We run evening electronics workshops and lend a small crab to every table, and later to people's desks. It gets pressed, opened, reprogrammed and passed on by people who did not buy it.

We need a desk toy in the shape of a crab with LED eyes:

1. When its back is pressed, the eyes blink and it plays a short tune. A press anywhere on the back must work, with one finger and no more than 6 N. It must not rattle at rest.
2. It should look like one animal, with two claws and eight legs. No separate button may show on its back, and no joint may cross its face.
3. It stands on a table within 90 mm wide, 75 mm long and 25 mm high, and weighs no more than 35 g.
4. It survives a hand leaning on its crown with 100 N, and a thumb pushing up under the tip of any leg or claw with 30 N.
5. It carries its own 3 V supply and draws no more than 0.03 W while playing. At ten plays a day of ten seconds each, one supply lasts at least a year. Replacements must be sold in ordinary shops.
6. The supply can be reached only with a tool. When the toy is opened, no fastener or other small part may fall out, and nothing may need setting again afterwards.
7. Borrowers load their own tunes and blink patterns, so the electronics must be reachable for that.
8. It is used indoors and dry, from 5 to 40 °C. Borrowers are 14 or older; it is not meant for small children.
9. We take about 100 a year, in small batches. This is a cheap-to-middle product: cost matters, but a unit that comes back broken costs us more than a few extra parts.

**Design reasoning**

Heights are above the table, x runs across the crab, and the face looks toward −y.

**What the brief settles**

Two loads govern: 100 N down on the crown, and 30 N up at a limb's tip. The light press must work from any point, yet the hard press must not go through a switch. Opening the toy often rules out wires between the halves and loose screws.

**Design decisions**

1. **The whole back is the button.** A flexing tongue would show its slits, which need 2 forbids. So the shell, with the dome and the entire face, slides 0.9 mm down on a bottom that carries the limbs. The seam runs under the toothed rim and round the chin. It is at least 1.2 mm high, so at least 0.3 mm is left after a full straight stroke.

2. **Three switches between three guides.** The guides stand at (±16.5, −7) and (0, 16.3), the switches at (0, −11.8) and (±15, 9.5).
   - A press over a front guide tilts the shell about the other two. The nearest switches lie 16.2 mm from that line and the guide 26.9 mm. A click after 0.37 mm at a switch therefore takes 0.37 × 26.9 / 16.2 = 0.61 mm at the guide.
   - One switch in the middle would lie only 9 mm from the line. The guide would sink 1.1 mm and the rim outside it more, so the seam would shut first. The middle is also where the cell belongs.

3. **One CR2032 coin cell.** Two AAA cells weigh about 23 g; with some 20 g for the rest of the crab they break the 35 g limit.
   - A fresh cell gives up to 3.3 V, and an LED takes only about 1.8 V at so small a current. So each eye draws (3.3 − 1.8) V / 680 Ω = 2.2 mA, the sounder 2 mA and the controller about 1 mA. That is 7.4 mA × 3.3 V = 0.024 W. With 330 Ω the eyes would be about twice as bright, but the crab would draw 0.040 W, over the 0.03 W allowed.
   - A day costs 100 s × 7.4 mA = 0.21 mAh, plus 0.12 mAh asleep at 5 µA. So 220 mAh lasts 220 / 0.33 = 667 days.

4. **Everything electrical rides in the shell.** A sounder in the bottom would need leads that tear when the toy is opened. Instead it sits on the board, with its port past the rear edge and over a grille. The grilles, four slots of 1.8 × 7 mm, run into the belly's rear slope, where the table leaves them open. There are no cables.
   - The board is 42.8 × 27.9 × 1.2 mm FR4. Two M2 × 4 screws hold it up against two ledges, and two 2 mm pegs locate it.
   - The cell holder hangs 1.2 mm above the belly's floor, which leaves 0.3 mm at full stroke.

5. **Eyes that go in with the board.** The 5 mm LEDs are soldered first, so their lenses must enter the sockets while the board is tilted. Each socket centres the lens in a 5.3 mm throat only 0.3 mm long and flares behind it. The board then swings 15° about the lenses onto its pegs.

6. **Sprung guide screws against rattle.** Each guide is a shoulder screw with a 3 mm shank and a 90° head. A spring under an E-clip pulls the head's cone into the bottom.
   - The spring gives 0.216 N/mm × 2.0 mm = 0.43 N. Three lift 1.3 N against the shell's 0.16 N, so it rests on three seats.
   - The bore is 3.4 mm wide but only 1.5 mm long, so the shank can follow the tilt of 0.61 / 26.9, or 1.3°.
   - At full straight stroke the head is still 0.3 mm above the table.
   - Undone, the screw backs out against its spring and stays in the bottom by its clip.

7. **A press force with a ceiling.** Until the first click no switch carries more than 1.2 N. Wherever the finger is, the force is at most 3 × 1.2 N plus the springs, 3 × (0.43 + 0.22 × 0.8) N: 5.4 N before friction. On the crown I expect 3.6 N.

8. **Adjusters for printed scatter.** Two prints, a board and a switch don't stack to 0.1 mm. Under each switch a silicone pad sits on a slotted M3 set screw that forms its own thread in a post. It is turned in until the switch clicks, then back three quarters of a turn: 0.75 × 0.5 = 0.37 mm. With a hexagon socket it would take the guide screws' key, and a borrower who tried the wrong hole would lose the setting.

9. **Hard presses bypass the switches.** After 0.9 mm of straight stroke the board lands on two horns beside each switch, under a boss or rib of the shell. Off centre the seam can shut first, and the rim then carries the load.
   - Between the click and the horns the pad gives 0.53 mm, which adds about 5 N to the switch.
   - With 100 N on the crown the front post takes 100 × 9.5 / 21.3 = 45 N. Its horns measure 8.4 mm² together, so they see 5.3 MPa.

10. **Limbs rooted in solid haunches.** Legs fixed to a bare 1.6 mm wall would load it in bending. The bottom is therefore filled behind each row of limbs, and the legs start inside that filling. In the longest leg, 30 N acts about 12 mm beyond a section 5.8 wide and 6.2 high: 360 N·mm / 21.9 mm³ = 16 MPa. With the root's corners counted I estimate 30 MPa, against about 45 MPa for printed PLA along its layers.

**How each piece is made, at 100 a year**

- **Shell and bottom:** filament-printed PLA. Two moulds would not pay at this volume. The shell prints dome up, the bottom belly down, so posts and guides end in clean top layers and the 45° seats need no support. Supports carry the limbs.
- **Board:** two-layer FR4, with the six programming pads beside the cell. Pads, controller and its chip parts aren't in the model yet.
- **Guide screws:** turned from 303 stainless bar, sockets broached. No stock screw combines this shank, cone and clip groove.
- **Return springs:** coiled from 0.25 mm 304 stainless wire.
- **Bought:** controller, resistors and capacitors, LEDs, switches, holder, cell, sounder, pads, set screws, clips, M2 screws and brass inserts.

**Assembly**

1. Melt five M2 inserts into the shell.
2. Solder the chip parts, sounder, switches, holder and LEDs to the board; load and try the firmware.
3. With the shell on its back, enter the lenses, swing the board down and drive its two screws. Clip in the cell.
4. Fit set screws and pads to the bottom, then guide screws, springs and clips.
5. Lower the bottom on and drive the guide screws home.
6. Set the three adjusters with a 2 mm screwdriver and press all round the back.

**Changing the cell or the tune**

Undo three screws with a 1.5 mm key and lift off the bottom. The cell lies open, and so will the programming pads once they are placed. The screws return to their shoulders, so the adjusters keep their setting.

**Check against the brief**

| Need | Verdict |
|---|---|
| 1. Blink and tune | To be tested; the firmware is still to be written, and whether the eyes show in a well-lit workshop at about 2 mA each must be tried |
| 1. Press, 6 N | To be tested; at most 5.4 N before guide friction |
| 1. No rattle | To be tested; sprung onto three seats |
| 2. No button, no joint across the face | Met; a 1.2 mm seam shows under the rim |
| 2. One animal, two claws, eight legs | Met: a claw and four legs on each side, all in one piece with the belly |
| 3. Size | Met: about 77 × 65 × 20.5 mm, of 90 × 75 × 25 mm allowed |
| 3. Mass | To be tested; estimated at 24 g |
| 4. 100 N on the crown | To be tested; the posts have margin, the dome is not calculated |
| 4. 30 N at a leg | To be tested; I expect a break near 45 N |
| 4. 30 N at a claw | To be tested by breaking samples. The tip lies 21 mm from where the arm leaves the belly, 9.6 wide and 8.1 high; even if all of that bends the arm, it sees 30 N × 21 mm / 61.8 mm³ = 10 MPa, against 16 MPa in the longest leg |
| 5. Supply | Power met by calculation, even with a fresh cell: (2 × 1.5 V / 680 Ω + 3 mA) × 3.3 V = 0.024 W. Life to be tested, about 1.8 years if the cell gives its full 220 mAh. Replacements met: ordinary shops sell the CR2032 |
| 6. Opening | Met: tool needed, screws captive, and no resetting, since the key that opens the crab can't turn the slotted adjusters. Other small parts to be tested: only its own adhesive holds each pad on a 2.2 mm point, and if one drops out it needs a stronger glue |
| 7. Own tunes | Access not shown yet: the six pads will lie open once the bottom is off, but must first be placed on the board, clear of the holder. Loading to be tested, with the firmware |
| 8. 5 to 40 °C | To be tested, the cell in the cold above all; PLA softens near 60 °C, so not in a hot van |
| 9. Cost | Not costed; parts, printing and assembly for a batch must be priced before release |

The legs are the weak spot of slim limbs printed in one piece with the belly. The limbs would not pass abuse tests for small children's toys. The grilles and the seam leave the inside open to dust and spills.

design.py (build123d, millimetres) builds the pieces and their assembly, and ends with product, the parts list, where each made piece names the folder of its shop programs. Its other words: bodies: what moves as one, the first standing still; joins: how the copies of a body hold; joints: a tree, each at 0 in the pose drawn; flexible: thin and springy; stops: copies that meet at the end of a range; followers: pushed along until they touch; springs: their two ends; cables: drawn only; order: each copy with the way it comes from, and how far; show: about six seconds of the product at work; bends: pressed aside as the other moves; carries: the load of its use; yearly: how many are made in a year; spec: the ratings, loads, sizes and flows of such a product; turn: leaves its place by turning.

FILE: design.py
"""A printed desk toy that blinks its eyes and plays a tune when its back is pressed.

The bottom, with claws and legs, stands on the table. The shell carries the board and rides on three sprung guide screws,
which stay in the bottom when it is taken off for a new cell. Three tactile switches lie between the guides, round the cell,
so that a press anywhere on the back closes one.
"""

import functools
import math

from build123d import *


# ---- The body's skin. The crab faces -y; its rim falls toward the rear.
RIM_TILT = 3.5
RIM_Z = 10.4
HEIGHT = 20.3
# Sections from belly to crown: z, half width, front y, rear y, fullness (2 is an ellipse), shift of the widest line, tilt.
SKIN = [
    (0, 18, -12.5, 14, 2.5, -0.1, 0),  # belly
    (1.6, 21.2, -15.8, 17.6, 2.5, -0.1, 0.5),
    (4.2, 24.2, -19, 20.6, 2.5, -0.1, 1.5),
    (7.2, 26, -20.7, 22.4, 2.5, -0.1, 2.8),
    (9.2, 26.6, -21.3, 23.1, 2.5, -0.1, RIM_TILT),
    (RIM_Z, 26.3, -21.5, 23.4, 2.5, -0.1, RIM_TILT),
    (11.7, 24.9, -20.7, 23.2, 2.5, -0.15, 3.2),
    (14.2, 22.2, -18.5, 22, 2.3, -0.2, 2),
    (17, 18.8, -14.9, 19.2, 2.1, -0.2, 0.5),
    (19.2, 14.4, -10.4, 12.4, 2, -0.15, 0),
    (HEIGHT, 8.7, -6, 3.5, 2, -0.05, 0),
]
WALL = 1.6
SHELL_ROOM = [
    (2, 20.4, -14.6, 17, 2.5, -0.1, 0),
    (4.2, 22, -17, 18.6, 2.5, -0.1, 1.5),
    (7, 22.4, -18.5, 19, 2.5, -0.1, 2.8),
    (RIM_Z, 22.4, -19, 19, 2.5, -0.1, RIM_TILT),
    (13, 21, -17.2, 19.6, 2.4, -0.15, 2.3),
    (15.7, 17.8, -13.9, 17.8, 2.1, -0.2, 0.5),
    (17.7, 13.8, -9.8, 11.2, 2, -0.15, 0),
    (HEIGHT - WALL, 8.4, -5.7, 3.2, 2, -0.05, 0),
]
BOTTOM_ROOM = [
    (WALL, 17.8, -12.4, 13.8, 2.5, -0.1, 0),
    (2.9, 20.2, -14.7, 16.6, 2.5, -0.1, 0.6),
    (5.1, 23, -17.6, 19.3, 2.5, -0.1, 1.7),
    (7.6, 24.7, -19.3, 21.1, 2.5, -0.1, 2.9),
    (11, 25.1, -19.7, 21.6, 2.5, -0.1, RIM_TILT),
]
HAUNCH_END = (10, 12.5)  # behind each row of limbs the wall is filled from guide to post and on to this corner, up to the skirt

# ---- The seam: it runs under the rim, and round the chin, so that the whole face belongs to the shell
SEAM_Z = 9.5  # the shell's underside, at y = 0
SEAM_GAP = 1.2  # more than a hairline, to outlast the stroke and the scatter of two prints
SIDE_GAP = 0.6  # beside the chin
PLAY = 0.3  # of a bought part in its printed seat
CHIN_W, CHIN_Z, CHIN_Y = 37, 3.5, -12  # width, lower edge, and where it ends toward the rear
LIP_Z = 2.2  # the bottom's edge under the chin
SKIRT = (23.8, -19.5, 20.3, 2.5, -0.1)  # outline, as in SKIN
SKIRT_DEPTH = 1.6
FENCE = [(20.8, -15.5, 17.3, 2.5, -0.1), (19.6, -14.3, 16.1, 2.5, -0.1)]  # outside and inside of the wall that screens the cell from the gap under the chin
FENCE_Z = 4.2

# ---- The face and the rim
EYE_X, EYE_Y, EYE_Z = 6.3, -21.7, 12.1  # the middle of the socket's lip
EYE_TILT = 12  # the eyes look a little upward
EYE_BALL_D, EYE_BALL_L = 8.4, 9  # the swelling round each lens
EYE_MOUTH_D, EYE_CUP = 6.6, 0.7  # the cup in front of the hole
EYE_FLARE, EYE_FLARE_L = 1, 6  # behind the lens's ball the hole widens to the sides and downward, so that the board can swing in
MOUTH_W, MOUTH_Z, MOUTH_FLOOR = 6.6, 7, -19.5  # between its corners, their height, y of the groove's floor
MOUTH_LIPS = (0.2, 0.8)  # how far upper and lower lip sag
# Teeth: angle round the rim from the nose, how far the tip stands out, how steeply it points down
TEETH = [(31, 1, 17), (40, 1.2, 15), (48, 1.1, 13), (55, 1, 10), (62, 0.8, 6), (69, 0.8, 3),
         (76, 0.8, 0), (84, 0.8, 0), (92, 0.8, 0), (100, 0.7, 0), (108, 0.5, 0)]
NOSE = (0, 0.6, 5)
TOOTH_L, TOOTH_R, TOOTH_TIP_R, TOOTH_ANGLE, TOOTH_WIDE = 6.5, 2, 0.4, 30, 1.6  # an ogive with a round tip; its width over its height
RIDGE_D, RIDGE_H, RIDGE_Y = 1.4, 0.2, 19  # the bead that runs back from the crown, and where it ends

# ---- The limbs on the +x side: root (x, y), heading, rounded length at (root, tip), fullness (right, left), lean, and
# sections (distance from the root, offset of the ridge to the left, width right of it, width left of it, z of the middle, height).
# Both sides are alike
ARM = dict(root=(21, 0), heading=-79, ends=(4, 4), full=(3.2, 2.6), lean=0, rows=[
    (0, 0.6, 4, 4, 4.7, 6.8), (6.5, 1.4, 4.5, 4.5, 4.9, 7.5), (13, 0.6, 4.8, 4.8, 5.1, 8.1), (20, -1, 4, 4, 5.1, 7.8)])
PALM = dict(root=(28, -11.5), heading=-122, ends=(8, 3.6), full=(3, 2.2), lean=0, rows=[  # with the outer finger
    (0, -0.2, 4.6, 3.5, 4.7, 8), (3.6, 1, 5.8, 3.9, 4.7, 9.2), (7, 2.2, 6.8, 4.2, 4.8, 10), (10, 2.9, 5.6, 4.4, 4.9, 10.2),
    (13, 2.8, 1.8, 4.9, 5, 9.8), (16.4, 1.9, 1.3, 5.3, 5.1, 8.8), (20.2, 0.4, 1.2, 4.7, 5.3, 7), (24, -1.5, 1.1, 2.7, 5.6, 4.3)])
FINGER = dict(root=(26, -15.2), heading=-140, ends=(4, 3), full=(2.2, 4.5), lean=-0.25, rows=[
    (0, 0, 3.4, 3.2, 5, 7.8), (5, -0.7, 4.2, 3.6, 5.1, 8.2), (10, -0.8, 4.1, 2.6, 5.3, 7.3), (15, 0, 3.5, 1.5, 5.7, 6), (19.6, 1.2, 1.4, 0.9, 6.1, 3.4)])
# Each leg starts inside its haunch and flares toward it, down to the belly
LEGS = [
    dict(root=(16.8, 6.2), heading=-33, ends=(0, 3), full=(4, 3.6), lean=0.3, rows=[
        (0, -1.3, 3.6, 3.6, 3.6, 6.8), (5, 0.7, 2.7, 2.7, 3.8, 6.4), (11, 2.9, 2.6, 2.8, 3.8, 6.5), (17, 2.6, 2.8, 2.9, 3.6, 7.2), (23.4, -1.8, 2.3, 2.4, 3.8, 5)]),
    dict(root=(14.1, 5.9), heading=13, ends=(0, 2.2), full=(4.4, 3.6), lean=-0.1, rows=[
        (0, -1.2, 4.2, 4.2, 3.6, 6.8), (5, 0.2, 3.2, 3.2, 3.9, 6.9), (11.5, 1.9, 2.3, 2.3, 4.7, 6.1), (18.5, 2.2, 2.3, 2.3, 4.7, 6.7), (25, -0.7, 2.1, 2.1, 3.5, 5)]),
    dict(root=(14.1, 8.8), heading=61, ends=(0, 3.4), full=(2.6, 2.6), lean=0.2, rows=[
        (0, 1.5, 4.6, 4.6, 3.5, 6.6), (6, 0, 3.8, 3.8, 3.7, 6.8), (12.5, -1.9, 2.9, 2.9, 4.1, 6.2), (19, -2.1, 2.9, 3, 3.1, 5.8), (25.7, 1.6, 2.7, 2.7, 2, 4.8)]),
    dict(root=(12, 11.1), heading=80, ends=(0, 3), full=(2.6, 2.6), lean=0, rows=[
        (0, 0.4, 4, 3, 3.5, 6.6), (6, -0.6, 3.4, 3, 3.7, 6.6), (11.3, -2.5, 2.6, 2.7, 4, 6.3), (16.6, -2.4, 2.5, 2.5, 4.4, 7), (22, 1.6, 2.4, 2.4, 4, 7.4)]),
]

# ---- Bought parts: all but the lenses lie inside
LED_D, LED_L, LED_FLANGE_D, LED_FLANGE_L = 5, 8.6, 5.8, 1  # T-1 3/4
LED_LEAD, LED_PITCH, LED_PAD_Y, LED_TAIL = 0.5, 2.54, -12, 1  # leads bent down behind the flange, and clipped
LED_PROUD = 1.5  # its tip before the socket's lip
EYE_HOLE_D = LED_D + PLAY
CELL_D, CELL_H, CELL_CAN_H, CELL_POLE_D, CELL_SEAL_D = 20, 3.2, 2.9, 17.6, 18.5  # IEC CR2032
HOLDER_BODY_L, HOLDER_W, HOLDER_L, HOLDER_H, HOLDER_FLOOR = 22, 16, 28.4, 5.5, 1  # Keystone 1060
HOLDER_END_W, HOLDER_MARK, HOLDER_LIP, HOLDER_SPAN = 7, 1.6, 0.4, 31  # contact housings, the cut corner at plus, lips over the cell, over the tabs
CONTACT_W, CONTACT_T, CONTACT_LIFT, CONTACT_PRESS = 3.2, 0.2, 0.6, 0.3  # the cell lies so high over the floor, and bends each contact so far
SWITCH_W, SWITCH_L, SWITCH_H, SWITCH_BODY_H, SWITCH_BUTTON_W, SWITCH_BUTTON_L = 2.8, 4.2, 1.9, 1.4, 1.6, 2.1  # C&K KMR211
SWITCH_SPAN, SWITCH_LEG_PITCH, SWITCH_LEG_W = 4.6, 1.6, 0.6
SWITCH_TRAVEL, SWITCH_NEWTONS = 0.2, 1.2
PAD_D, PAD_T = 3, 1.5  # silicone, 60 Shore A, about 10 N a mm under the button
SOUNDER_W, SOUNDER_H, SOUNDER_PORT_W, SOUNDER_PORT_H, SOUNDER_TAB_W = 9, 1.9, 2.4, 0.6, 3.4  # Murata PKMCS0909E
SCREW_D, SCREW_L, SCREW_HEAD_D, SCREW_HEAD_H = 2, 4, 4, 1.6  # ISO 7045 M2
INSERT_D, INSERT_L = 3, 3  # heat-set, M2
CLIP_D, CLIP_T, CLIP_GROOVE_D, CLIP_GROOVE_W, CLIP_MOUTH = 4.5, 0.5, 1.9, 0.55, 1.6  # DIN 6799 1.9
ADJUSTER_D, ADJUSTER_PITCH, ADJUSTER_L, ADJUSTER_TIP_D, ADJUSTER_SLOT_W, ADJUSTER_SLOT_DEPTH = 3, 0.5, 4, 2.2, 0.5, 1  # M3 set screw, flat point, slotted: the guide screws' key can't turn it
LEAD_IN, EDGE = 0.3, 0.2

# ---- The board lies on two ledges of the shell, on two pegs and under two screws. The cell hangs below it
BOARD_T, BOARD_HOLE_D, BOARD_CORNER_R, LED_HOLE_D = 1.2, 2.2, 1.5, 0.9
BOARD_FRONT, BOARD_REAR = -14.9, 13  # the front edge backs the LEDs' flanges
BOARD_NECK_X, BOARD_WING_X, BOARD_WING_Y, BOARD_TAIL_X = 12.5, 21.4, (-4, 3.6), 16.6  # the neck passes between the front guides
BOARD_TOP = 9.5
BOARD_Z = BOARD_TOP - BOARD_T
BOARD_SWING = 15  # about the lenses, on its way in
LEDGE_X, BOSS_D, BOSS_HOLE_DEPTH, BROW_RIB_W = 16, 6, INSERT_L + 1, 4.6
FIXING_X, FIXING_Y, PEG_Y, PEG_D, PEG_L = 19, 3, -1.2, 2, 1
PEG_HOLE_D = PEG_D + PLAY
FIXINGS = [(-FIXING_X, FIXING_Y), (FIXING_X, FIXING_Y)]
PEGS = [(-FIXING_X, PEG_Y), (FIXING_X, PEG_Y)]
HOLDER_Y = 2
CELL_Z = BOARD_Z - HOLDER_FLOOR - CONTACT_LIFT - CELL_H
SOUNDER_X, SOUNDER_Y = 8, 10.6  # on top; its port stands out past the board's rear edge, straight over a grille

# ---- The guides. A spring lifts each guide screw until its cone sits in the bottom, so the shell neither rocks nor rattles.
# Undone, the screw backs out against that spring and hangs in the bottom by its clip
GUIDE_X, GUIDE_FRONT_Y, GUIDE_REAR_Y = 16.5, -7, 16.3
GUIDES = [(-GUIDE_X, GUIDE_FRONT_Y), (GUIDE_X, GUIDE_FRONT_Y), (0, GUIDE_REAR_Y)]
GUIDE_D, GUIDE_TOP, GUIDE_PLAY = 7.6, 4, 0.4
SHANK_D, HEAD_D, HEAD_RIM, HEAD_Z = 3, 4.8, 0.6, 1.2  # a 90 degree head, which stays clear of the table when pressed
SOCKET_KEY, SOCKET_DEPTH, SOCKET_DRILLED, DRILL_POINT = 1.5, 1.4, 1.7, 118
POINT_L = SOCKET_KEY / 2 / math.tan(math.radians(DRILL_POINT / 2))
STUD_L, THREAD_PITCH, RELIEF_D, RELIEF_L, COLLAR_L = 3.3, 0.4, 1.5, 1.2, 1  # M2, run out into its relief, so that the insert passes on to the shoulder; the collar lies between clip and shoulder
FUNNEL = 0.8  # leads the screw's tip to its insert
SHOULDER_Z = BOARD_TOP + FUNNEL
SHANK_L = SHOULDER_Z - HEAD_Z  # from the head's face to the shoulder
CLIP_Z = SHOULDER_Z - COLLAR_L - CLIP_T
SPRING_D, SPRING_WIRE, SPRING_COILS, SPRING_FREE = 4, 0.25, 3, 6.8  # 0.22 N a mm: each lifts 0.43 N, and the shell with all that it carries weighs 0.16 N
SPRING_L = CLIP_Z - GUIDE_TOP

# ---- The switches. Under each, a pad on an adjuster takes up the scatter of prints, board, switch and pad (0.8 either way):
# with the crab shut, it is turned in until the switch clicks, and back three quarters of a turn. So the click comes after
# 0.37, at 3.6 N on the crown and 1.5 N at the rim. The pad gives for the rest of the stroke; then the board lands on the post's horns
SWITCH_X, SWITCH_REAR_Y, SWITCH_FRONT_Y = 15, 9.5, -11.8
SWITCHES = [(0, SWITCH_FRONT_Y), (-SWITCH_X, SWITCH_REAR_Y), (SWITCH_X, SWITCH_REAR_Y)]
STROKE, SWITCH_GAP = 0.9, 0.05
PAD_Z = BOARD_Z - SWITCH_H - SWITCH_GAP - PAD_T
POST_D, POST_TOP, HORN_GAP, HORN_H = 6.4, BOARD_Z - STROKE, 4, 1.8
PAD_BORE_D, PAD_BORE_Z, PILOT_D = 3.8, 4, 0.85 * ADJUSTER_D

# ---- Two grilles in the rear slope of the belly, where the table leaves them open
GRILLE_X, GRILLE_Y, GRILLE_W, GRILLE_L, GRILLE_PITCH, GRILLE_SLOTS = 6.8, 14.4, 1.8, 7, 3, 2

FAR = 100  # past the whole crab
UP = (Align.CENTER, Align.CENTER, Align.MIN)
DOWN = (Align.CENTER, Align.CENTER, Align.MAX)
SIDES = (-1, 1)


def between(rows, place):
    """The row at any place from 0 (the first) to len(rows) - 1, on natural cubic splines through all of them."""
    k = min(int(place), len(rows) - 2)
    t, row = place - k, []
    for column in zip(*rows):
        bend = [0] * len(column)
        for _ in range(20):
            for i in range(1, len(column) - 1):
                bend[i] = (6 * (column[i - 1] - 2 * column[i] + column[i + 1]) - bend[i - 1] - bend[i + 1]) / 4
        row.append((1 - t) * column[k] + t * column[k + 1] - t * (1 - t) * ((2 - t) * bend[k] + (1 + t) * bend[k + 1]) / 6)
    return row


def place_of(rows, value, column=0):
    """The place at which a column, rising or falling, has that value."""
    low, high = 0, len(rows) - 1
    rising = rows[-1][column] > rows[0][column]
    for _ in range(24):
        middle = (low + high) / 2
        low, high = (middle, high) if (between(rows, middle)[column] < value) == rising else (low, middle)
    return middle


def superellipse(angle, full):
    """A point of the unit superellipse; the angle runs anticlockwise from -y."""
    u, v = math.sin(math.radians(angle)), -math.cos(math.radians(angle))
    radius = (abs(u) ** full + abs(v) ** full) ** (-1 / full)
    return radius * u, radius * v


def oval_point(angle, half_width, front, rear, full, shift):
    u, v = superellipse(angle, full)
    return Vector(half_width * u, (front + rear) / 2 + (rear - front) / 2 * (v + shift * (1 - v * v)))


def closed_curve(points):
    return Face(Wire([Edge.make_spline(points, periodic=True, parameters=list(range(len(points) + 1)))]))


def oval(*sizes):
    return closed_curve([oval_point(angle, *sizes) for angle in range(-165, 195, 15)])


def tilted(z, tilt=RIM_TILT):
    return Plane(origin=(0, 0, z), x_dir=(1, 0, 0), z_dir=Vector(0, 0, 1).rotate(Axis.X, -tilt))


def make_body(rows):
    """The skin, or a room in it, lofted through level and tilted ovals."""
    with BuildPart() as body:
        for step in range(3 * len(rows) - 2):
            z, *sizes, tilt = between(rows, step / 3)
            with BuildSketch(tilted(z, tilt)):
                add(oval(*sizes))
        loft()
    return body.part


def make_limb(root, heading, ends, full, lean, rows):
    """A leg, arm or finger, lofted through upright sections that shrink into its rounded ends."""
    along, length = Vector(1, 0, 0).rotate(Axis.Z, heading), rows[-1][0]
    with BuildPart() as limb:
        for angle in range(3, 180, 6):
            distance = length * (1 - math.cos(math.radians(angle))) / 2
            _, ridge, right, left, middle, height = between(rows, place_of(rows, distance))
            size = math.prod(math.sqrt(1 - max(1 - gone / end, 0) ** 3) for gone, end in zip((distance, length - distance), ends) if end)
            unit = [superellipse(a, full[a % 360 < 180]) for a in range(-15, 345, 15)]
            points = [(ridge + size * (u * (left if u > 0 else right) + lean * v * height / 2), middle + size * v * height / 2) for u, v in unit]
            with BuildSketch(Plane(origin=Vector(root) + along * distance, x_dir=along.rotate(Axis.Z, 90), z_dir=along)):
                add(closed_curve(points))
        loft()
    return limb.part


def make_tooth():
    """Lies along -z, with its rounded tip at the origin."""
    flank = Vector(1, 0).rotate(Axis.Z, TOOTH_ANGLE)
    shoulder = Vector(0, -TOOTH_TIP_R) + flank * TOOTH_TIP_R
    with BuildPart() as tooth:
        with BuildSketch(Plane.XZ):
            with BuildLine():
                RadiusArc((0, 0), shoulder, TOOTH_TIP_R)
                TangentArc(shoulder, (TOOTH_R, -TOOTH_L), tangent=flank.rotate(Axis.Z, -90))
                Polyline((TOOTH_R, -TOOTH_L), (0, -TOOTH_L), (0, 0))
            make_face()
        revolve(axis=Axis.Z)
        scale(by=(TOOTH_WIDE, 1, 1), about=(0, 0, 0))
    return tooth.part


def tooth_place(angle, proud, dip):
    """On the rim at that angle, pointing outward and a little down."""
    _, *sizes, _ = between(SKIN, place_of(SKIN, RIM_Z))
    out = (oval_point(angle + 1, *sizes) - oval_point(angle - 1, *sizes)).normalized().rotate(Axis.Z, -90)
    way = out - Vector(0, 0, math.tan(math.radians(dip)))
    tip = tilted(RIM_Z).from_local_coords(oval_point(angle, *sizes)) + way * proud
    return Plane(origin=tip, x_dir=out.rotate(Axis.Z, 90), z_dir=way).location


def eye_place(x):
    """The lip of an eye's socket, with z along its gaze."""
    return Plane(origin=(x, EYE_Y, EYE_Z), x_dir=(1, 0, 0), z_dir=Vector(0, -1, 0).rotate(Axis.X, -EYE_TILT)).location


def make_eyeball():
    """The swelling round an eye, about the z axis, with the socket's lip at z = 0."""
    lip, back = EYE_MOUTH_D / 2, EYE_BALL_L / 2
    with BuildPart() as eyeball:
        with BuildSketch(Plane.XZ):
            with BuildLine():
                Bezier((lip, 0), (lip + EYE_CUP, 0), (EYE_BALL_D / 2, -back / 2), (EYE_BALL_D / 2, -back))
                Polyline((EYE_BALL_D / 2, -back), (lip, -EYE_BALL_L), (0, -EYE_BALL_L), (0, 0), (lip, 0))
            make_face()
        revolve(axis=Axis.Z)
    return eyeball.part


def make_ridge():
    """A bead sunk into the dome along its middle line, from the crown to the rear."""
    rim, crown = round(place_of(SKIN, RIM_Z)), len(SKIN) - 1
    end = rim + place_of(SKIN[rim:], RIDGE_Y, column=3)
    rows = [between(SKIN, crown + (end - crown) * k / 6) for k in range(7)]
    with BuildPart() as ridge:
        with BuildLine() as path:
            Spline([tilted(z, tilt).from_local_coords((0, rear, RIDGE_H - RIDGE_D / 2)) for z, _, _, rear, _, _, tilt in rows])
        with BuildSketch(Plane(origin=path.line @ 0, x_dir=(1, 0, 0), z_dir=path.line % 0)):
            Circle(RIDGE_D / 2)
        sweep()
    return ridge.part


def make_eye_socket():
    """The way through an eyeball: a cup, a throat that centres the lens's ball, and a flare behind it."""
    throat, ball = EYE_HOLE_D / 2, LED_D / 2 - LED_PROUD
    with BuildPart() as socket:
        for depth, drop, radius in ((0, 0, EYE_MOUTH_D / 2 - EDGE), (EYE_CUP, 0, throat), (ball, 0, throat), (ball + EYE_FLARE_L, EYE_FLARE - EDGE, throat + EYE_FLARE)):
            with BuildSketch(Plane(origin=(0, -drop, -depth))):
                Circle(radius)
        loft(ruled=True)
    return socket.part


@functools.cache
def make_shell():
    """The dome with the whole face, a skirt that hangs into the bottom, ledges for the board, and a boss over each guide and switch."""
    eyes = [eye_place(side * EYE_X) for side in SIDES]
    with BuildSketch(Plane.XY.offset(BOARD_TOP)) as brow_rib:
        SlotCenterPoint((0, SWITCH_FRONT_Y - BROW_RIB_W / 2), (0, SWITCH_FRONT_Y), BROW_RIB_W)
    with BuildSketch(Plane.XY.offset(BOARD_TOP)) as bosses:  # each runs into its wall
        for x, y in (GUIDES[1], (GUIDE_X, SWITCH_REAR_Y)):
            SlotCenterPoint((x + BOSS_D, y), (x, y), BOSS_D)
        with Locations((LEDGE_X, GUIDE_FRONT_Y)):
            Rectangle(2 * BOSS_D, SWITCH_REAR_Y - GUIDE_FRONT_Y, align=(Align.MIN, Align.MIN))
        mirror(about=Plane.YZ)
        SlotCenterPoint((0, GUIDE_REAR_Y + BOSS_D), GUIDES[2], BOSS_D)
        SlotCenterPoint((0, SWITCH_FRONT_Y - BOSS_D), SWITCHES[0], BROW_RIB_W)
    with BuildPart() as below:  # all that lies under the seam
        with Locations(tilted(SEAM_Z)):
            Box(FAR, FAR, FAR, align=DOWN)
        with Locations((0, CHIN_Y - FAR / 2, CHIN_Z)):
            Box(CHIN_W, FAR, FAR, align=UP, mode=Mode.SUBTRACT)
        extrude(brow_rib.sketch, amount=WALL, mode=Mode.SUBTRACT)
    with BuildPart() as room:
        add(make_body(SHELL_ROOM))
        extrude(bosses.sketch, amount=HEIGHT, dir=(0, 0, 1), mode=Mode.SUBTRACT)
    with BuildPart() as shell:
        add(make_body(SKIN))
        with Locations([tooth_place(*NOSE)] + [tooth_place(side * angle, proud, dip) for angle, proud, dip in TEETH for side in SIDES]):
            add(make_tooth())
        with Locations(eyes):
            add(make_eyeball())
        add(make_ridge())
        add(below.part, mode=Mode.SUBTRACT)
        with BuildSketch(tilted(SEAM_Z)):  # skirt
            add(oval(*SKIRT))
            split(bisect_by=Plane.XZ.offset(-CHIN_Y - WALL), keep=Keep.BOTTOM)
        extrude(amount=SKIRT_DEPTH, dir=(0, 0, -1))
        add(room.part, mode=Mode.SUBTRACT)
        with Locations(eyes):
            add(make_eye_socket(), mode=Mode.SUBTRACT)
        with BuildSketch(Plane.XZ.offset(-MOUTH_FLOOR)):
            with BuildLine():
                for sag in MOUTH_LIPS:
                    ThreePointArc((-MOUTH_W / 2, MOUTH_Z), (0, MOUTH_Z - sag), (MOUTH_W / 2, MOUTH_Z))
            make_face()
        extrude(amount=WALL, mode=Mode.SUBTRACT)
        for places, lead_in, depth in ((FIXINGS, LEAD_IN, BOSS_HOLE_DEPTH), (GUIDES, FUNNEL, FUNNEL + BOSS_HOLE_DEPTH)):
            with Locations([(x, y, BOARD_TOP) for x, y in places]):
                Cylinder(INSERT_D / 2, depth, align=UP, mode=Mode.SUBTRACT)
                Cone(INSERT_D / 2 + lead_in, INSERT_D / 2, lead_in, align=UP, mode=Mode.SUBTRACT)
        with Locations([(x, y, BOARD_TOP) for x, y in PEGS]):
            Cylinder(PEG_D / 2, PEG_L - LEAD_IN, align=DOWN)
            with Locations((0, 0, -PEG_L)):
                Cone(PEG_D / 2 - LEAD_IN, PEG_D / 2, LEAD_IN, align=UP)
    return shell.part


def make_guide_hole():
    """A well for the guide screw's head, the cone that it sits in, and the bore for its shank."""
    well, bore, seat = (HEAD_D + GUIDE_PLAY) / 2, (SHANK_D + GUIDE_PLAY) / 2, HEAD_Z + HEAD_RIM - GUIDE_PLAY / 2
    with BuildPart() as hole:
        with BuildSketch(Plane.XZ):
            Polygon((0, 0), (well + LEAD_IN, 0), (well, LEAD_IN), (well, seat), (bore, seat + well - bore), (bore, GUIDE_TOP), (0, GUIDE_TOP), align=None)
        revolve(axis=Axis.Z)
    return hole.part


@functools.cache
def make_bottom():
    """The belly with arms, claws and legs; inside it a haunch behind each row of limbs, three guides, and three posts for the switches."""
    with BuildPart() as limbs:
        for sizes in (ARM, PALM, FINGER, *LEGS):
            add(make_limb(**sizes))
        split(bisect_by=Plane.XY)  # flat soles
    with BuildPart() as posts:
        with BuildSketch():  # the fence, from the front post to the front guides
            add(oval(*FENCE[0]))
            add(oval(*FENCE[1]), mode=Mode.SUBTRACT)
            split(bisect_by=Plane.XZ.offset(-GUIDE_FRONT_Y))
        extrude(amount=FENCE_Z, dir=(0, 0, 1))
        with Locations(SWITCHES):
            Cylinder(POST_D / 2, POST_TOP, align=UP)
    with BuildPart() as haunches:
        with BuildSketch():
            Polygon((GUIDE_X, -FAR), (FAR, -FAR), (FAR, FAR), (HAUNCH_END[0], FAR), HAUNCH_END, (GUIDE_X, SWITCH_REAR_Y), align=None)
            mirror(about=Plane.YZ)
        extrude(amount=SEAM_Z)
        split(bisect_by=tilted(SEAM_Z - SKIRT_DEPTH - SEAM_GAP), keep=Keep.BOTTOM)
        for x, y, z, d in ((FIXING_X, FIXING_Y, BOARD_Z - SCREW_HEAD_H - SEAM_GAP, SCREW_HEAD_D), (GUIDE_X, GUIDE_FRONT_Y, GUIDE_TOP, CLIP_D)):
            with BuildSketch(Plane.XY.offset(z)):  # room for the board's screws, and for the springs
                SlotCenterPoint((0, y), (x, y), d + 2 * SIDE_GAP)
            extrude(amount=SEAM_Z, mode=Mode.SUBTRACT)
    with BuildPart() as room:
        add(make_body(BOTTOM_ROOM))
        add(haunches.part, mode=Mode.SUBTRACT)
        add(posts.part, mode=Mode.SUBTRACT)
    with BuildPart() as chin_room:
        add(make_body([(z - SEAM_GAP, half + SIDE_GAP, front - SIDE_GAP, *rest) for z, half, front, *rest in SKIN]))
        with Locations((0, CHIN_Y + SIDE_GAP - FAR / 2, LIP_Z)):
            Box(CHIN_W + 2 * SIDE_GAP, FAR, FAR, align=UP, mode=Mode.INTERSECT)
        add(posts.part, mode=Mode.SUBTRACT)
    with BuildPart() as bottom:
        add(make_body(SKIN))
        split(bisect_by=tilted(SEAM_Z - SEAM_GAP), keep=Keep.BOTTOM)
        add([limbs.part, limbs.part.mirror(Plane.YZ)])
        add(chin_room.part, mode=Mode.SUBTRACT)
        add(room.part, mode=Mode.SUBTRACT)
        with Locations(GUIDES):
            Cylinder(GUIDE_D / 2, GUIDE_TOP, align=UP)
            add(make_guide_hole(), mode=Mode.SUBTRACT)
        with Locations(SWITCHES):
            Cylinder(PILOT_D / 2, POST_TOP, align=UP, mode=Mode.SUBTRACT)
            Cone(ADJUSTER_D / 2 + EDGE, PILOT_D / 2, PAD_Z - ADJUSTER_L, align=UP, mode=Mode.SUBTRACT)
            with Locations((0, 0, PAD_BORE_Z)):
                Cylinder(PAD_BORE_D / 2, POST_TOP, align=UP, mode=Mode.SUBTRACT)
            with Locations((0, 0, POST_TOP - HORN_H)):  # leaves a horn on each side of the switch
                Box(HORN_GAP, POST_D, POST_TOP, align=UP, mode=Mode.SUBTRACT)
        with BuildSketch(Plane.XY):
            with Locations([(side * GRILLE_X, GRILLE_Y) for side in SIDES]):
                with GridLocations(GRILLE_PITCH, 0, GRILLE_SLOTS, 1):
                    SlotOverall(GRILLE_L, GRILLE_W, rotation=90)
        extrude(amount=POST_TOP, mode=Mode.SUBTRACT)
    return bottom.part


def make_eye_led():
    """A lamp at the eye's height and tilt, with its leads bent down through the board."""
    lamp = Plane(eye_place(0)).offset(LED_PROUD - LED_L)
    knee = lamp.origin + lamp.z_dir * ((LED_PAD_Y - lamp.origin.Y) / lamp.z_dir.Y)
    with BuildPart() as led:
        with BuildSketch(lamp):
            Circle(LED_FLANGE_D / 2)
        extrude(amount=LED_FLANGE_L)
        with BuildSketch(lamp):
            Circle(LED_D / 2)
        extrude(amount=LED_L - LED_D / 2)
        with Locations(lamp.offset(LED_L - LED_D / 2)):
            Sphere(LED_D / 2, arc_size1=0, align=UP)
        for side in SIDES:
            across = Vector(side * LED_PITCH / 2, 0, 0)
            with BuildLine():
                FilletPolyline(lamp.origin + across, knee + across, (across.X, LED_PAD_Y, BOARD_Z - LED_TAIL), radius=1.5 * LED_LEAD)
            with BuildSketch(lamp):
                with Locations(across):
                    Rectangle(LED_LEAD, LED_LEAD)
            sweep()
    return led.part


def make_board():
    """A neck for the eyes, and a wing on each side for a peg, a screw and a rear switch."""
    with BuildPart() as board:
        with BuildSketch():
            half = [(BOARD_NECK_X, BOARD_FRONT), (BOARD_NECK_X, BOARD_WING_Y[0]), *[(BOARD_WING_X, y) for y in BOARD_WING_Y], (BOARD_TAIL_X, BOARD_REAR)]
            Polygon(*half, *[(-x, y) for x, y in reversed(half)], align=None)
            fillet(vertices(), BOARD_CORNER_R)
            with Locations(FIXINGS):
                Circle(BOARD_HOLE_D / 2, mode=Mode.SUBTRACT)
            with Locations(PEGS):
                Circle(PEG_HOLE_D / 2, mode=Mode.SUBTRACT)
            with Locations([(side * EYE_X, LED_PAD_Y) for side in SIDES]):
                with GridLocations(LED_PITCH, 0, 2, 1):
                    Circle(LED_HOLE_D / 2, mode=Mode.SUBTRACT)
        extrude(amount=BOARD_T)
    return board.part


def make_guide_screw():
    """A captive shoulder screw with a hexagon socket, and its head's face on z = 0. Its shoulder is drawn tight against the insert."""
    head, shank, thread, drill, groove = HEAD_D / 2, SHANK_D / 2, SCREW_D / 2, SOCKET_KEY / 2, SHANK_L - COLLAR_L
    with BuildPart() as screw:
        with BuildSketch(Plane.XZ):
            Polygon((0, 0), (head, 0), (head, HEAD_RIM), (shank, HEAD_RIM + head - shank), (shank, SHANK_L),
                    (thread, SHANK_L), (thread, SHANK_L + STUD_L), (0, SHANK_L + STUD_L), align=None)
            chamfer(vertices().group_by(Axis.Y)[-1].sort_by(Axis.X)[-1], LEAD_IN)
            chamfer(vertices().group_by(Axis.Y)[0].sort_by(Axis.X)[-1], EDGE)
            with Locations((CLIP_GROOVE_D / 2, groove)):
                Rectangle(shank, CLIP_GROOVE_W, align=(Align.MIN, Align.MAX), mode=Mode.SUBTRACT)
            with Locations((RELIEF_D / 2, SHANK_L)):
                Rectangle(shank, RELIEF_L, align=(Align.MIN, Align.MIN), mode=Mode.SUBTRACT)
            Polygon((0, 0), (drill, 0), (drill, SOCKET_DRILLED), (0, SOCKET_DRILLED + POINT_L), align=None, mode=Mode.SUBTRACT)
        revolve(axis=Axis.Z)
        with BuildSketch():
            RegularPolygon(SOCKET_KEY / 2, 6, major_radius=False)
        extrude(amount=SOCKET_DEPTH, mode=Mode.SUBTRACT)
    return screw.part


def make_spring():
    with BuildPart() as spring:
        Cylinder(SPRING_D / 2, SPRING_L, align=UP)
        Hole(SPRING_D / 2 - SPRING_WIRE)
    return spring.part


def make_clip():
    """DIN 6799 E-clip, open toward +x."""
    with BuildPart() as clip:
        with BuildSketch():
            Circle(CLIP_D / 2)
            Circle(CLIP_GROOVE_D / 2, mode=Mode.SUBTRACT)
            Rectangle(CLIP_D, CLIP_MOUTH, align=(Align.MIN, Align.CENTER), mode=Mode.SUBTRACT)
        extrude(amount=CLIP_T)
    return clip.part


def make_adjuster():
    """A set screw with its slot at z = 0 and its point toward -z. It forms its thread in the post, whose grip keeps the setting."""
    with BuildPart() as adjuster:
        Cylinder(ADJUSTER_D / 2, ADJUSTER_L, align=DOWN)
        chamfer(adjuster.edges().filter_by(GeomType.CIRCLE), (ADJUSTER_D - ADJUSTER_TIP_D) / 2)
        with BuildSketch():
            Rectangle(2 * ADJUSTER_D, ADJUSTER_SLOT_W)
        extrude(amount=-ADJUSTER_SLOT_DEPTH, mode=Mode.SUBTRACT)
    return adjuster.part


def make_screw():
    """ISO 7045 pan head, cross recess. Through the board it goes 2.8 into its insert."""
    with BuildPart() as screw:
        Cylinder(SCREW_HEAD_D / 2, SCREW_HEAD_H, align=UP)
        fillet(screw.edges().sort_by(Axis.Z)[-1], SCREW_HEAD_H / 2)
        Cylinder(SCREW_D / 2, SCREW_L, align=DOWN)
        chamfer(screw.edges().sort_by(Axis.Z)[0], EDGE)
        with BuildSketch(Plane.XY.offset(SCREW_HEAD_H)):
            for angle in (0, 90):
                Rectangle(SCREW_D, SCREW_D / 4, rotation=angle)
        extrude(amount=-SCREW_D / 2, mode=Mode.SUBTRACT)
    return screw.part


def make_insert():
    with BuildPart() as insert:
        Cylinder(INSERT_D / 2, INSERT_L, align=DOWN)
        Hole(SCREW_D / 2)
    return insert.part


def make_switch_body():
    """The board's face lies on z = 0; the legs stand at +y and -y."""
    with BuildPart() as body:
        Box(SWITCH_W, SWITCH_L, SWITCH_BODY_H, align=UP)
        with GridLocations(SWITCH_LEG_PITCH, 0, 2, 1):
            Box(SWITCH_LEG_W, SWITCH_SPAN, EDGE, align=UP)
        with BuildSketch(Plane.XY.offset(SWITCH_BODY_H)):
            SlotOverall(SWITCH_BUTTON_L + EDGE, SWITCH_BUTTON_W + EDGE, rotation=90)
        extrude(amount=SWITCH_BODY_H - SWITCH_H - SWITCH_TRAVEL, mode=Mode.SUBTRACT)
    return body.part


def make_switch_button():
    with BuildPart() as button:
        with BuildSketch(Plane.XY.offset(SWITCH_H)):
            SlotOverall(SWITCH_BUTTON_L, SWITCH_BUTTON_W, rotation=90)
        extrude(amount=2 * (SWITCH_BODY_H - SWITCH_H))
    return button.part


def make_pad():
    with BuildPart() as pad:
        Cylinder(PAD_D / 2, PAD_T, align=UP)
    return pad.part


def make_holder_body():
    """A moulded tray: four corners with a lip over the cell, open sides for a fingernail, and a housing for each contact."""
    inside, cell_top = CELL_D / 2 + EDGE, HOLDER_FLOOR + CONTACT_LIFT + CELL_H
    with BuildPart() as body:
        Box(HOLDER_BODY_L, HOLDER_W, HOLDER_H, align=UP)
        chamfer(body.edges().filter_by(Axis.Z).sort_by(Axis((0, 0, 0), (1, 1, 0)))[0], HOLDER_MARK)
        Box(HOLDER_L, HOLDER_END_W, HOLDER_H, align=UP)
        with BuildSketch(Plane.XZ):
            Polygon((0, HOLDER_FLOOR), (inside, HOLDER_FLOOR), (inside, cell_top), (CELL_D / 2 - HOLDER_LIP, cell_top), (inside, HOLDER_H), (0, HOLDER_H), align=None)
        revolve(axis=Axis.Z, mode=Mode.SUBTRACT)
        with Locations((0, 0, HOLDER_FLOOR)):
            Box(FAR, CONTACT_W + 2 * EDGE, HOLDER_H, align=UP, mode=Mode.SUBTRACT)
    return body.part


def make_contact(points):
    """A strip that lies on its pad, climbs onto the holder's floor, and goes on through the points (x, z of its middle)."""
    heel = HOLDER_L / 2 + CONTACT_T / 2
    with BuildPart() as contact:
        with BuildLine():
            FilletPolyline([(x, 0, z) for x, z in [(HOLDER_SPAN / 2, CONTACT_T / 2), (heel, CONTACT_T / 2), (heel, HOLDER_FLOOR + CONTACT_T / 2), *points]], radius=1.5 * CONTACT_T)
        with BuildSketch(Plane.YZ.offset(HOLDER_SPAN / 2)):
            Rectangle(CONTACT_W, CONTACT_T, align=(Align.CENTER, Align.MIN))
        sweep()
    return contact.part


def make_minus_contact():
    """Two fingers that press up against the cell's pole."""
    floor, top = HOLDER_FLOOR + CONTACT_T / 2, HOLDER_FLOOR + CONTACT_LIFT - CONTACT_T / 2 + CONTACT_PRESS
    with BuildPart() as contact:
        add(make_contact([(CELL_D / 2, floor), (CELL_D / 8, top), (CELL_D / 16, top - EDGE)]))
        Box(CELL_D * 3 / 4, CONTACT_W / 4, HOLDER_H, align=UP, mode=Mode.SUBTRACT)
    return contact.part


def make_plus_contact():
    """A loop that presses sideways against the cell's can."""
    floor, top, back = HOLDER_FLOOR + CONTACT_T / 2, HOLDER_H - CONTACT_T, HOLDER_L / 2 - 1
    nose = CELL_D / 2 + CONTACT_T / 2 - CONTACT_PRESS
    return make_contact([(back, floor), (back, top), (nose + 1, top), (nose, HOLDER_H / 2 + EDGE), (nose + LEAD_IN, HOLDER_H / 2 - LEAD_IN)])


def make_cell():
    """IEC CR2032: the can, which is plus, lies on z = 0; the minus pole stands out of it, inside the seal's groove."""
    with BuildPart() as cell:
        Cylinder(CELL_D / 2, CELL_CAN_H, align=UP)
        fillet(cell.edges().filter_by(GeomType.CIRCLE), EDGE)
        with Locations((0, 0, CELL_CAN_H)):
            Cylinder(CELL_SEAL_D / 2, EDGE, align=DOWN, mode=Mode.SUBTRACT)
        Cylinder(CELL_POLE_D / 2, CELL_H, align=UP)
        fillet(cell.edges().sort_by(Axis.Z)[-1], EDGE)
    return cell.part


def make_sounder():
    """A cased piezo with the board's face on z = 0, a solder tab at +x and at -x, and its port toward +y."""
    with BuildPart() as sounder:
        Box(SOUNDER_W, SOUNDER_W, SOUNDER_H, align=UP)
        chamfer(sounder.edges().filter_by(Axis.Z), LEAD_IN)
        Box(SOUNDER_W + EDGE, SOUNDER_TAB_W, EDGE, align=UP)
        with Locations((0, SOUNDER_W / 2, SOUNDER_H / 2)):
            Box(SOUNDER_PORT_W, SOUNDER_PORT_W, SOUNDER_PORT_H, mode=Mode.SUBTRACT)
    return sounder.part


OVER, OVER_X = (0, 180, 0), (180, 0, 0)  # turned over about y or x, to hang under the board or point upward
CLIP_TURNS = (180, 0, 90)  # each clip opens toward its wall, and is pushed on from the middle

if __name__ == "__main__":
    led, guide_screw, spring, clip, screw, insert = make_eye_led(), make_guide_screw(), make_spring(), make_clip(), make_screw(), make_insert()
    switch_body, switch_button, pad, adjuster = make_switch_body(), make_switch_button(), make_pad(), make_adjuster()
    insert_places = [(x, y, SHOULDER_Z) for x, y in GUIDES] + [(x, y, BOARD_TOP) for x, y in FIXINGS]
    assembly = Compound(children=[
        Location((0, 0, 0)) * make_bottom(),  # Bottom-1
        Location((0, 0, 0)) * make_shell(),  # Shell-1
        Location((0, 0, BOARD_Z)) * make_board(),  # Board-1
        *[Location((side * EYE_X, 0, 0)) * led for side in SIDES],  # Eye LED
        *[Location((x, y, BOARD_Z), OVER) * switch_body for x, y in SWITCHES],  # Switch body
        *[Location((x, y, BOARD_Z), OVER) * switch_button for x, y in SWITCHES],  # Switch button
        *[Location((x, y, PAD_Z)) * pad for x, y in SWITCHES],  # Switch pad
        *[Location((x, y, PAD_Z - ADJUSTER_L), OVER) * adjuster for x, y in SWITCHES],  # Adjuster
        Location((0, HOLDER_Y, BOARD_Z), OVER_X) * make_holder_body(),  # Cell holder-1
        Location((0, HOLDER_Y, BOARD_Z), OVER_X) * make_minus_contact(),  # Minus contact-1
        Location((0, HOLDER_Y, BOARD_Z), OVER) * make_plus_contact(),  # Plus contact-1
        Location((0, HOLDER_Y, CELL_Z)) * make_cell(),  # Cell-1
        Location((SOUNDER_X, SOUNDER_Y, BOARD_TOP)) * make_sounder(),  # Sounder-1
        *[Location(place, OVER) * insert for place in insert_places],  # Insert
        *[Location((x, y, BOARD_Z), OVER) * screw for x, y in FIXINGS],  # Screw
        *[Location((x, y, HEAD_Z)) * guide_screw for x, y in GUIDES],  # Guide screw
        *[Location((x, y, GUIDE_TOP)) * spring for x, y in GUIDES],  # Return spring
        *[Location((x, y, CLIP_Z), (0, 0, turn)) * clip for (x, y), turn in zip(GUIDES, CLIP_TURNS)],  # Clip
    ])


def copies(name, count=3):
    return [f"{name}-{k + 1}" for k in range(count)]


SWITCH = "tactile switch C&K KMR211, 4.2 x 2.8 x 1.9, surface mount, 1.2 N"
HOLDER = "coin cell holder Keystone 1060, for 20 mm cells, surface mount, gold spring contacts"
YELLOW = "#e6b400 plastic"
HOLDER_PARTS = ["Cell holder-1", "Minus contact-1", "Plus contact-1"]
LEDS, SCREWS, INSERTS = copies("Eye LED", 2), copies("Screw", 2), copies("Insert", 5)
SWITCH_BODIES, BUTTONS, PADS, ADJUSTERS = map(copies, ("Switch body", "Switch button", "Switch pad", "Adjuster"))
GUIDE_SCREWS, SPRINGS, CLIPS = map(copies, ("Guide screw", "Return spring", "Clip"))
CLICKS, BUTTON_BODIES = ([f"{place} {name}" for place in ("front", "left", "right")] for name in ("click", "button"))
ABOVE, BELOW = [0, 0, 1], [0, 0, -1]
LENS_BALL = list(Plane(eye_place(0)).offset(LED_PROUD - LED_D / 2).origin)

product = {
    "name": "Printed desk toy with LED eyes and a sounder",
    "yearly": 100,
    "pieces": {
        "Bottom": {"folder": "bottom", "material": "PLA", "finish": YELLOW},
        "Shell": {"folder": "shell", "material": "PLA", "finish": YELLOW},
        "Board": {"folder": "board", "material": "FR4", "finish": "green plastic"},
        "Guide screw": {"folder": "guide_screw", "material": "stainless steel 303", "finish": "stainless steel",
                        "threads": [{"male": True, "d": SCREW_D, "pitch": THREAD_PITCH, "from": [0, 0, SHANK_L + RELIEF_L], "to": [0, 0, SHANK_L + STUD_L]}]},
        "Return spring": {"folder": "return_spring", "material": "stainless steel 304", "finish": "stainless steel"},
        "Eye LED": {"bought": "LED 5 mm amber, diffused, 2 V 20 mA", "material": "epoxy", "finish": "#ffe9a0 plastic", "grams": 0.3},
        "Switch body": {"bought": SWITCH, "material": "polyamide", "finish": "black plastic", "grams": 0.04},
        "Switch button": {"bought": SWITCH, "material": "polyamide", "finish": "grey plastic", "grams": 0.005},
        "Switch pad": {"bought": f"self-adhesive rubber bumper {PAD_D} x {PAD_T}, 60 Shore A", "material": "silicone", "finish": "black rubber", "grams": 0.012},
        "Adjuster": {"bought": f"thread-forming set screw M{ADJUSTER_D} x {ADJUSTER_L}, flat point, slotted", "material": "steel", "finish": "zinc steel", "grams": 0.19,
                     "threads": [{"male": True, "d": ADJUSTER_D, "pitch": -ADJUSTER_PITCH, "from": [0, 0, 0], "to": [0, 0, -ADJUSTER_L]}]},
        "Cell holder": {"bought": HOLDER, "material": "LCP", "finish": "#d8d2bc plastic", "grams": 0.9},
        "Minus contact": {"bought": HOLDER, "material": "phosphor bronze", "finish": "gold", "grams": 0.08, "flexible": True},
        "Plus contact": {"bought": HOLDER, "material": "phosphor bronze", "finish": "gold", "grams": 0.07, "flexible": True},
        "Cell": {"bought": "lithium coin cell CR2032, 3 V, 0.22 Ah", "material": "stainless steel", "finish": "stainless steel", "grams": 3},
        "Sounder": {"bought": "piezo sounder Murata PKMCS0909E4000, 9 x 9 x 1.9, passive, surface mount, 3 V 2 mA", "material": "LCP", "finish": "black plastic", "grams": 0.16},
        "Insert": {"bought": f"INSERT M{SCREW_D}x{INSERT_L}"},
        "Screw": {"bought": f"ISO7045 M{SCREW_D}x{SCREW_L}"},
        "Clip": {"bought": f"DIN6799 {CLIP_GROOVE_D}"},
    },
    "bodies": {
        "bottom": ["Bottom-1", *ADJUSTERS, *PADS, *SPRINGS],
        "shell": ["Shell-1", "Board-1", *LEDS, *SWITCH_BODIES, "Sounder-1", *HOLDER_PARTS, "Cell-1", *INSERTS, *SCREWS, *GUIDE_SCREWS, *CLIPS],
        **{body: [button] for body, button in zip(BUTTON_BODIES, BUTTONS)},
    },
    "joins": [
        *[[name, "Board-1", "solder"] for name in (*LEDS, *SWITCH_BODIES, "Sounder-1", "Minus contact-1", "Plus contact-1")],
        *[[name, "Shell-1", "press"] for name in INSERTS],
        ["Cell-1", "Cell holder-1", "snap"],
        *[[clip, screw, "snap"] for clip, screw in zip(CLIPS, GUIDE_SCREWS)],
        *[[pad, adjuster, "glue"] for pad, adjuster in zip(PADS, ADJUSTERS)],  # by its own adhesive
    ],
    "joints": [
        {"name": "press", "type": "slide", "on": "bottom", "moves": "shell", "at": [0, 0, GUIDE_TOP], "axis": BELOW, "range": [0, STROKE]},
        *[{"name": click, "type": "slide", "on": "shell", "moves": body, "at": [x, y, BOARD_Z - SWITCH_H], "axis": ABOVE, "range": [0, SWITCH_TRAVEL]}
          for click, body, (x, y) in zip(CLICKS, BUTTON_BODIES, SWITCHES)],
    ],
    "stops": [
        {"joint": "press", "at": STROKE, "between": ["Board-1", "Bottom-1"]},
        {"joint": "press", "at": 0, "between": ["Guide screw-1", "Bottom-1"]},
    ],
    "springs": [{"copy": spring, "from": ["bottom", [x, y, GUIDE_TOP]], "to": ["shell", [x, y, CLIP_Z]]} for spring, (x, y) in zip(SPRINGS, GUIDES)],
    "followers": [{"joint": click, "between": [button, pad], "toward": -1} for click, button, pad in zip(CLICKS, BUTTONS, PADS)],
    "bends": [*map(list, zip(PADS, BUTTONS)), *map(list, zip(PADS, SWITCH_BODIES))],
    # One rail: 3 V from the CR2032, about 7 mA while it plays and under 5 uA asleep. There are no motors and no stop button.
    # The cell's own resistance limits a short, and upside down it meets both contacts with its can, so it feeds nothing.
    # ATtiny85V: PB3 and PB4 feed an eye each through 680 ohm (2 mA, by the LEDs' own leads); any of the three switches pulls PB2
    # to ground and wakes it; PB0 and PB1 drive the sounder in opposite phase through 100 ohm (2 mA). All is on the board, so no
    # lead ties the bottom to the shell. The firmware, loaded through six pads beside the cell, is no part of this design;
    "cables": [],
    # The shell lies on its back. The lenses go into their sockets first, and the board swings about them onto its pegs
    "order": [
        {"put": ["Shell-1"]},
        {"put": INSERTS, "from": BELOW, "travel": 10},
        {"group": "circuit", "steps": [
            {"put": ["Board-1"]},
            {"put": ["Sounder-1"], "from": ABOVE, "travel": 10},
            *[{"put": [body, button], "from": BELOW, "travel": 10} for body, button in zip(SWITCH_BODIES, BUTTONS)],
            {"put": HOLDER_PARTS, "from": BELOW, "travel": 10},
            {"put": LEDS, "from": ABOVE, "travel": 10},
        ]},
        {"put": ["@circuit"], "turn": {"at": LENS_BALL, "axis": [-1, 0, 0], "angle": BOARD_SWING}, "path": [[0, 5, -2.4], [0, 3, -4], [0, 0, -10]]},
        {"put": SCREWS, "from": BELOW, "travel": 10},
        {"put": ["Cell-1"], "from": BELOW, "travel": 10},
        {"group": "base", "steps": [
            {"put": ["Bottom-1"]},
            {"put": ADJUSTERS, "from": BELOW, "travel": 10},
            {"put": PADS, "from": ABOVE, "travel": 10},
            {"put": GUIDE_SCREWS, "from": BELOW, "travel": 15},
            {"put": SPRINGS, "from": ABOVE, "travel": 10},
            *[{"put": [clip], "from": list(Vector(-1, 0, 0).rotate(Axis.Z, turn)), "travel": 6} for clip, turn in zip(CLIPS, CLIP_TURNS)],
        ]},
        {"put": ["@base"], "from": BELOW, "travel": 20},  # the guide screws give way on their springs, and are then driven home one by one
    ],
    "show": [
        {"move": {"press": STROKE}, "seconds": 0.8},
        {"light": True, "seconds": 0.4},
        {"move": {"press": 0}, "seconds": 0.6},
        {"light": False, "seconds": 0.4},
        {"light": True, "seconds": 0.6},
        {"light": False, "seconds": 0.4},
        {"light": True, "seconds": 0.6},
        {"light": False, "seconds": 0.4},
        {"move": {"press": STROKE}, "seconds": 0.6},
        {"light": True, "seconds": 0.4},
        {"move": {"press": 0}, "seconds": 0.8},
    ],
    "carries": [{"on": ["Shell-1"], "newtons": 30}],
    "spec": {
        "grams": 24,
        "volts": 3,
        "watts": 0.03,
        "work": [{"drive": "press", "by": "finger", "out": click, "travel": SWITCH_TRAVEL, "newtons": SWITCH_NEWTONS} for click in CLICKS],
        "loads": [
            {"on": "Shell-1", "newtons": 100, "way": BELOW, "at": [0, 0, HEIGHT]},  # a hand that leans on the crown
            {"on": "Bottom-1", "newtons": 30, "way": ABOVE, "at": [24.5, 30.5, 2.3]},  # a thumb under the tip of the longest leg
        ],
    },
}
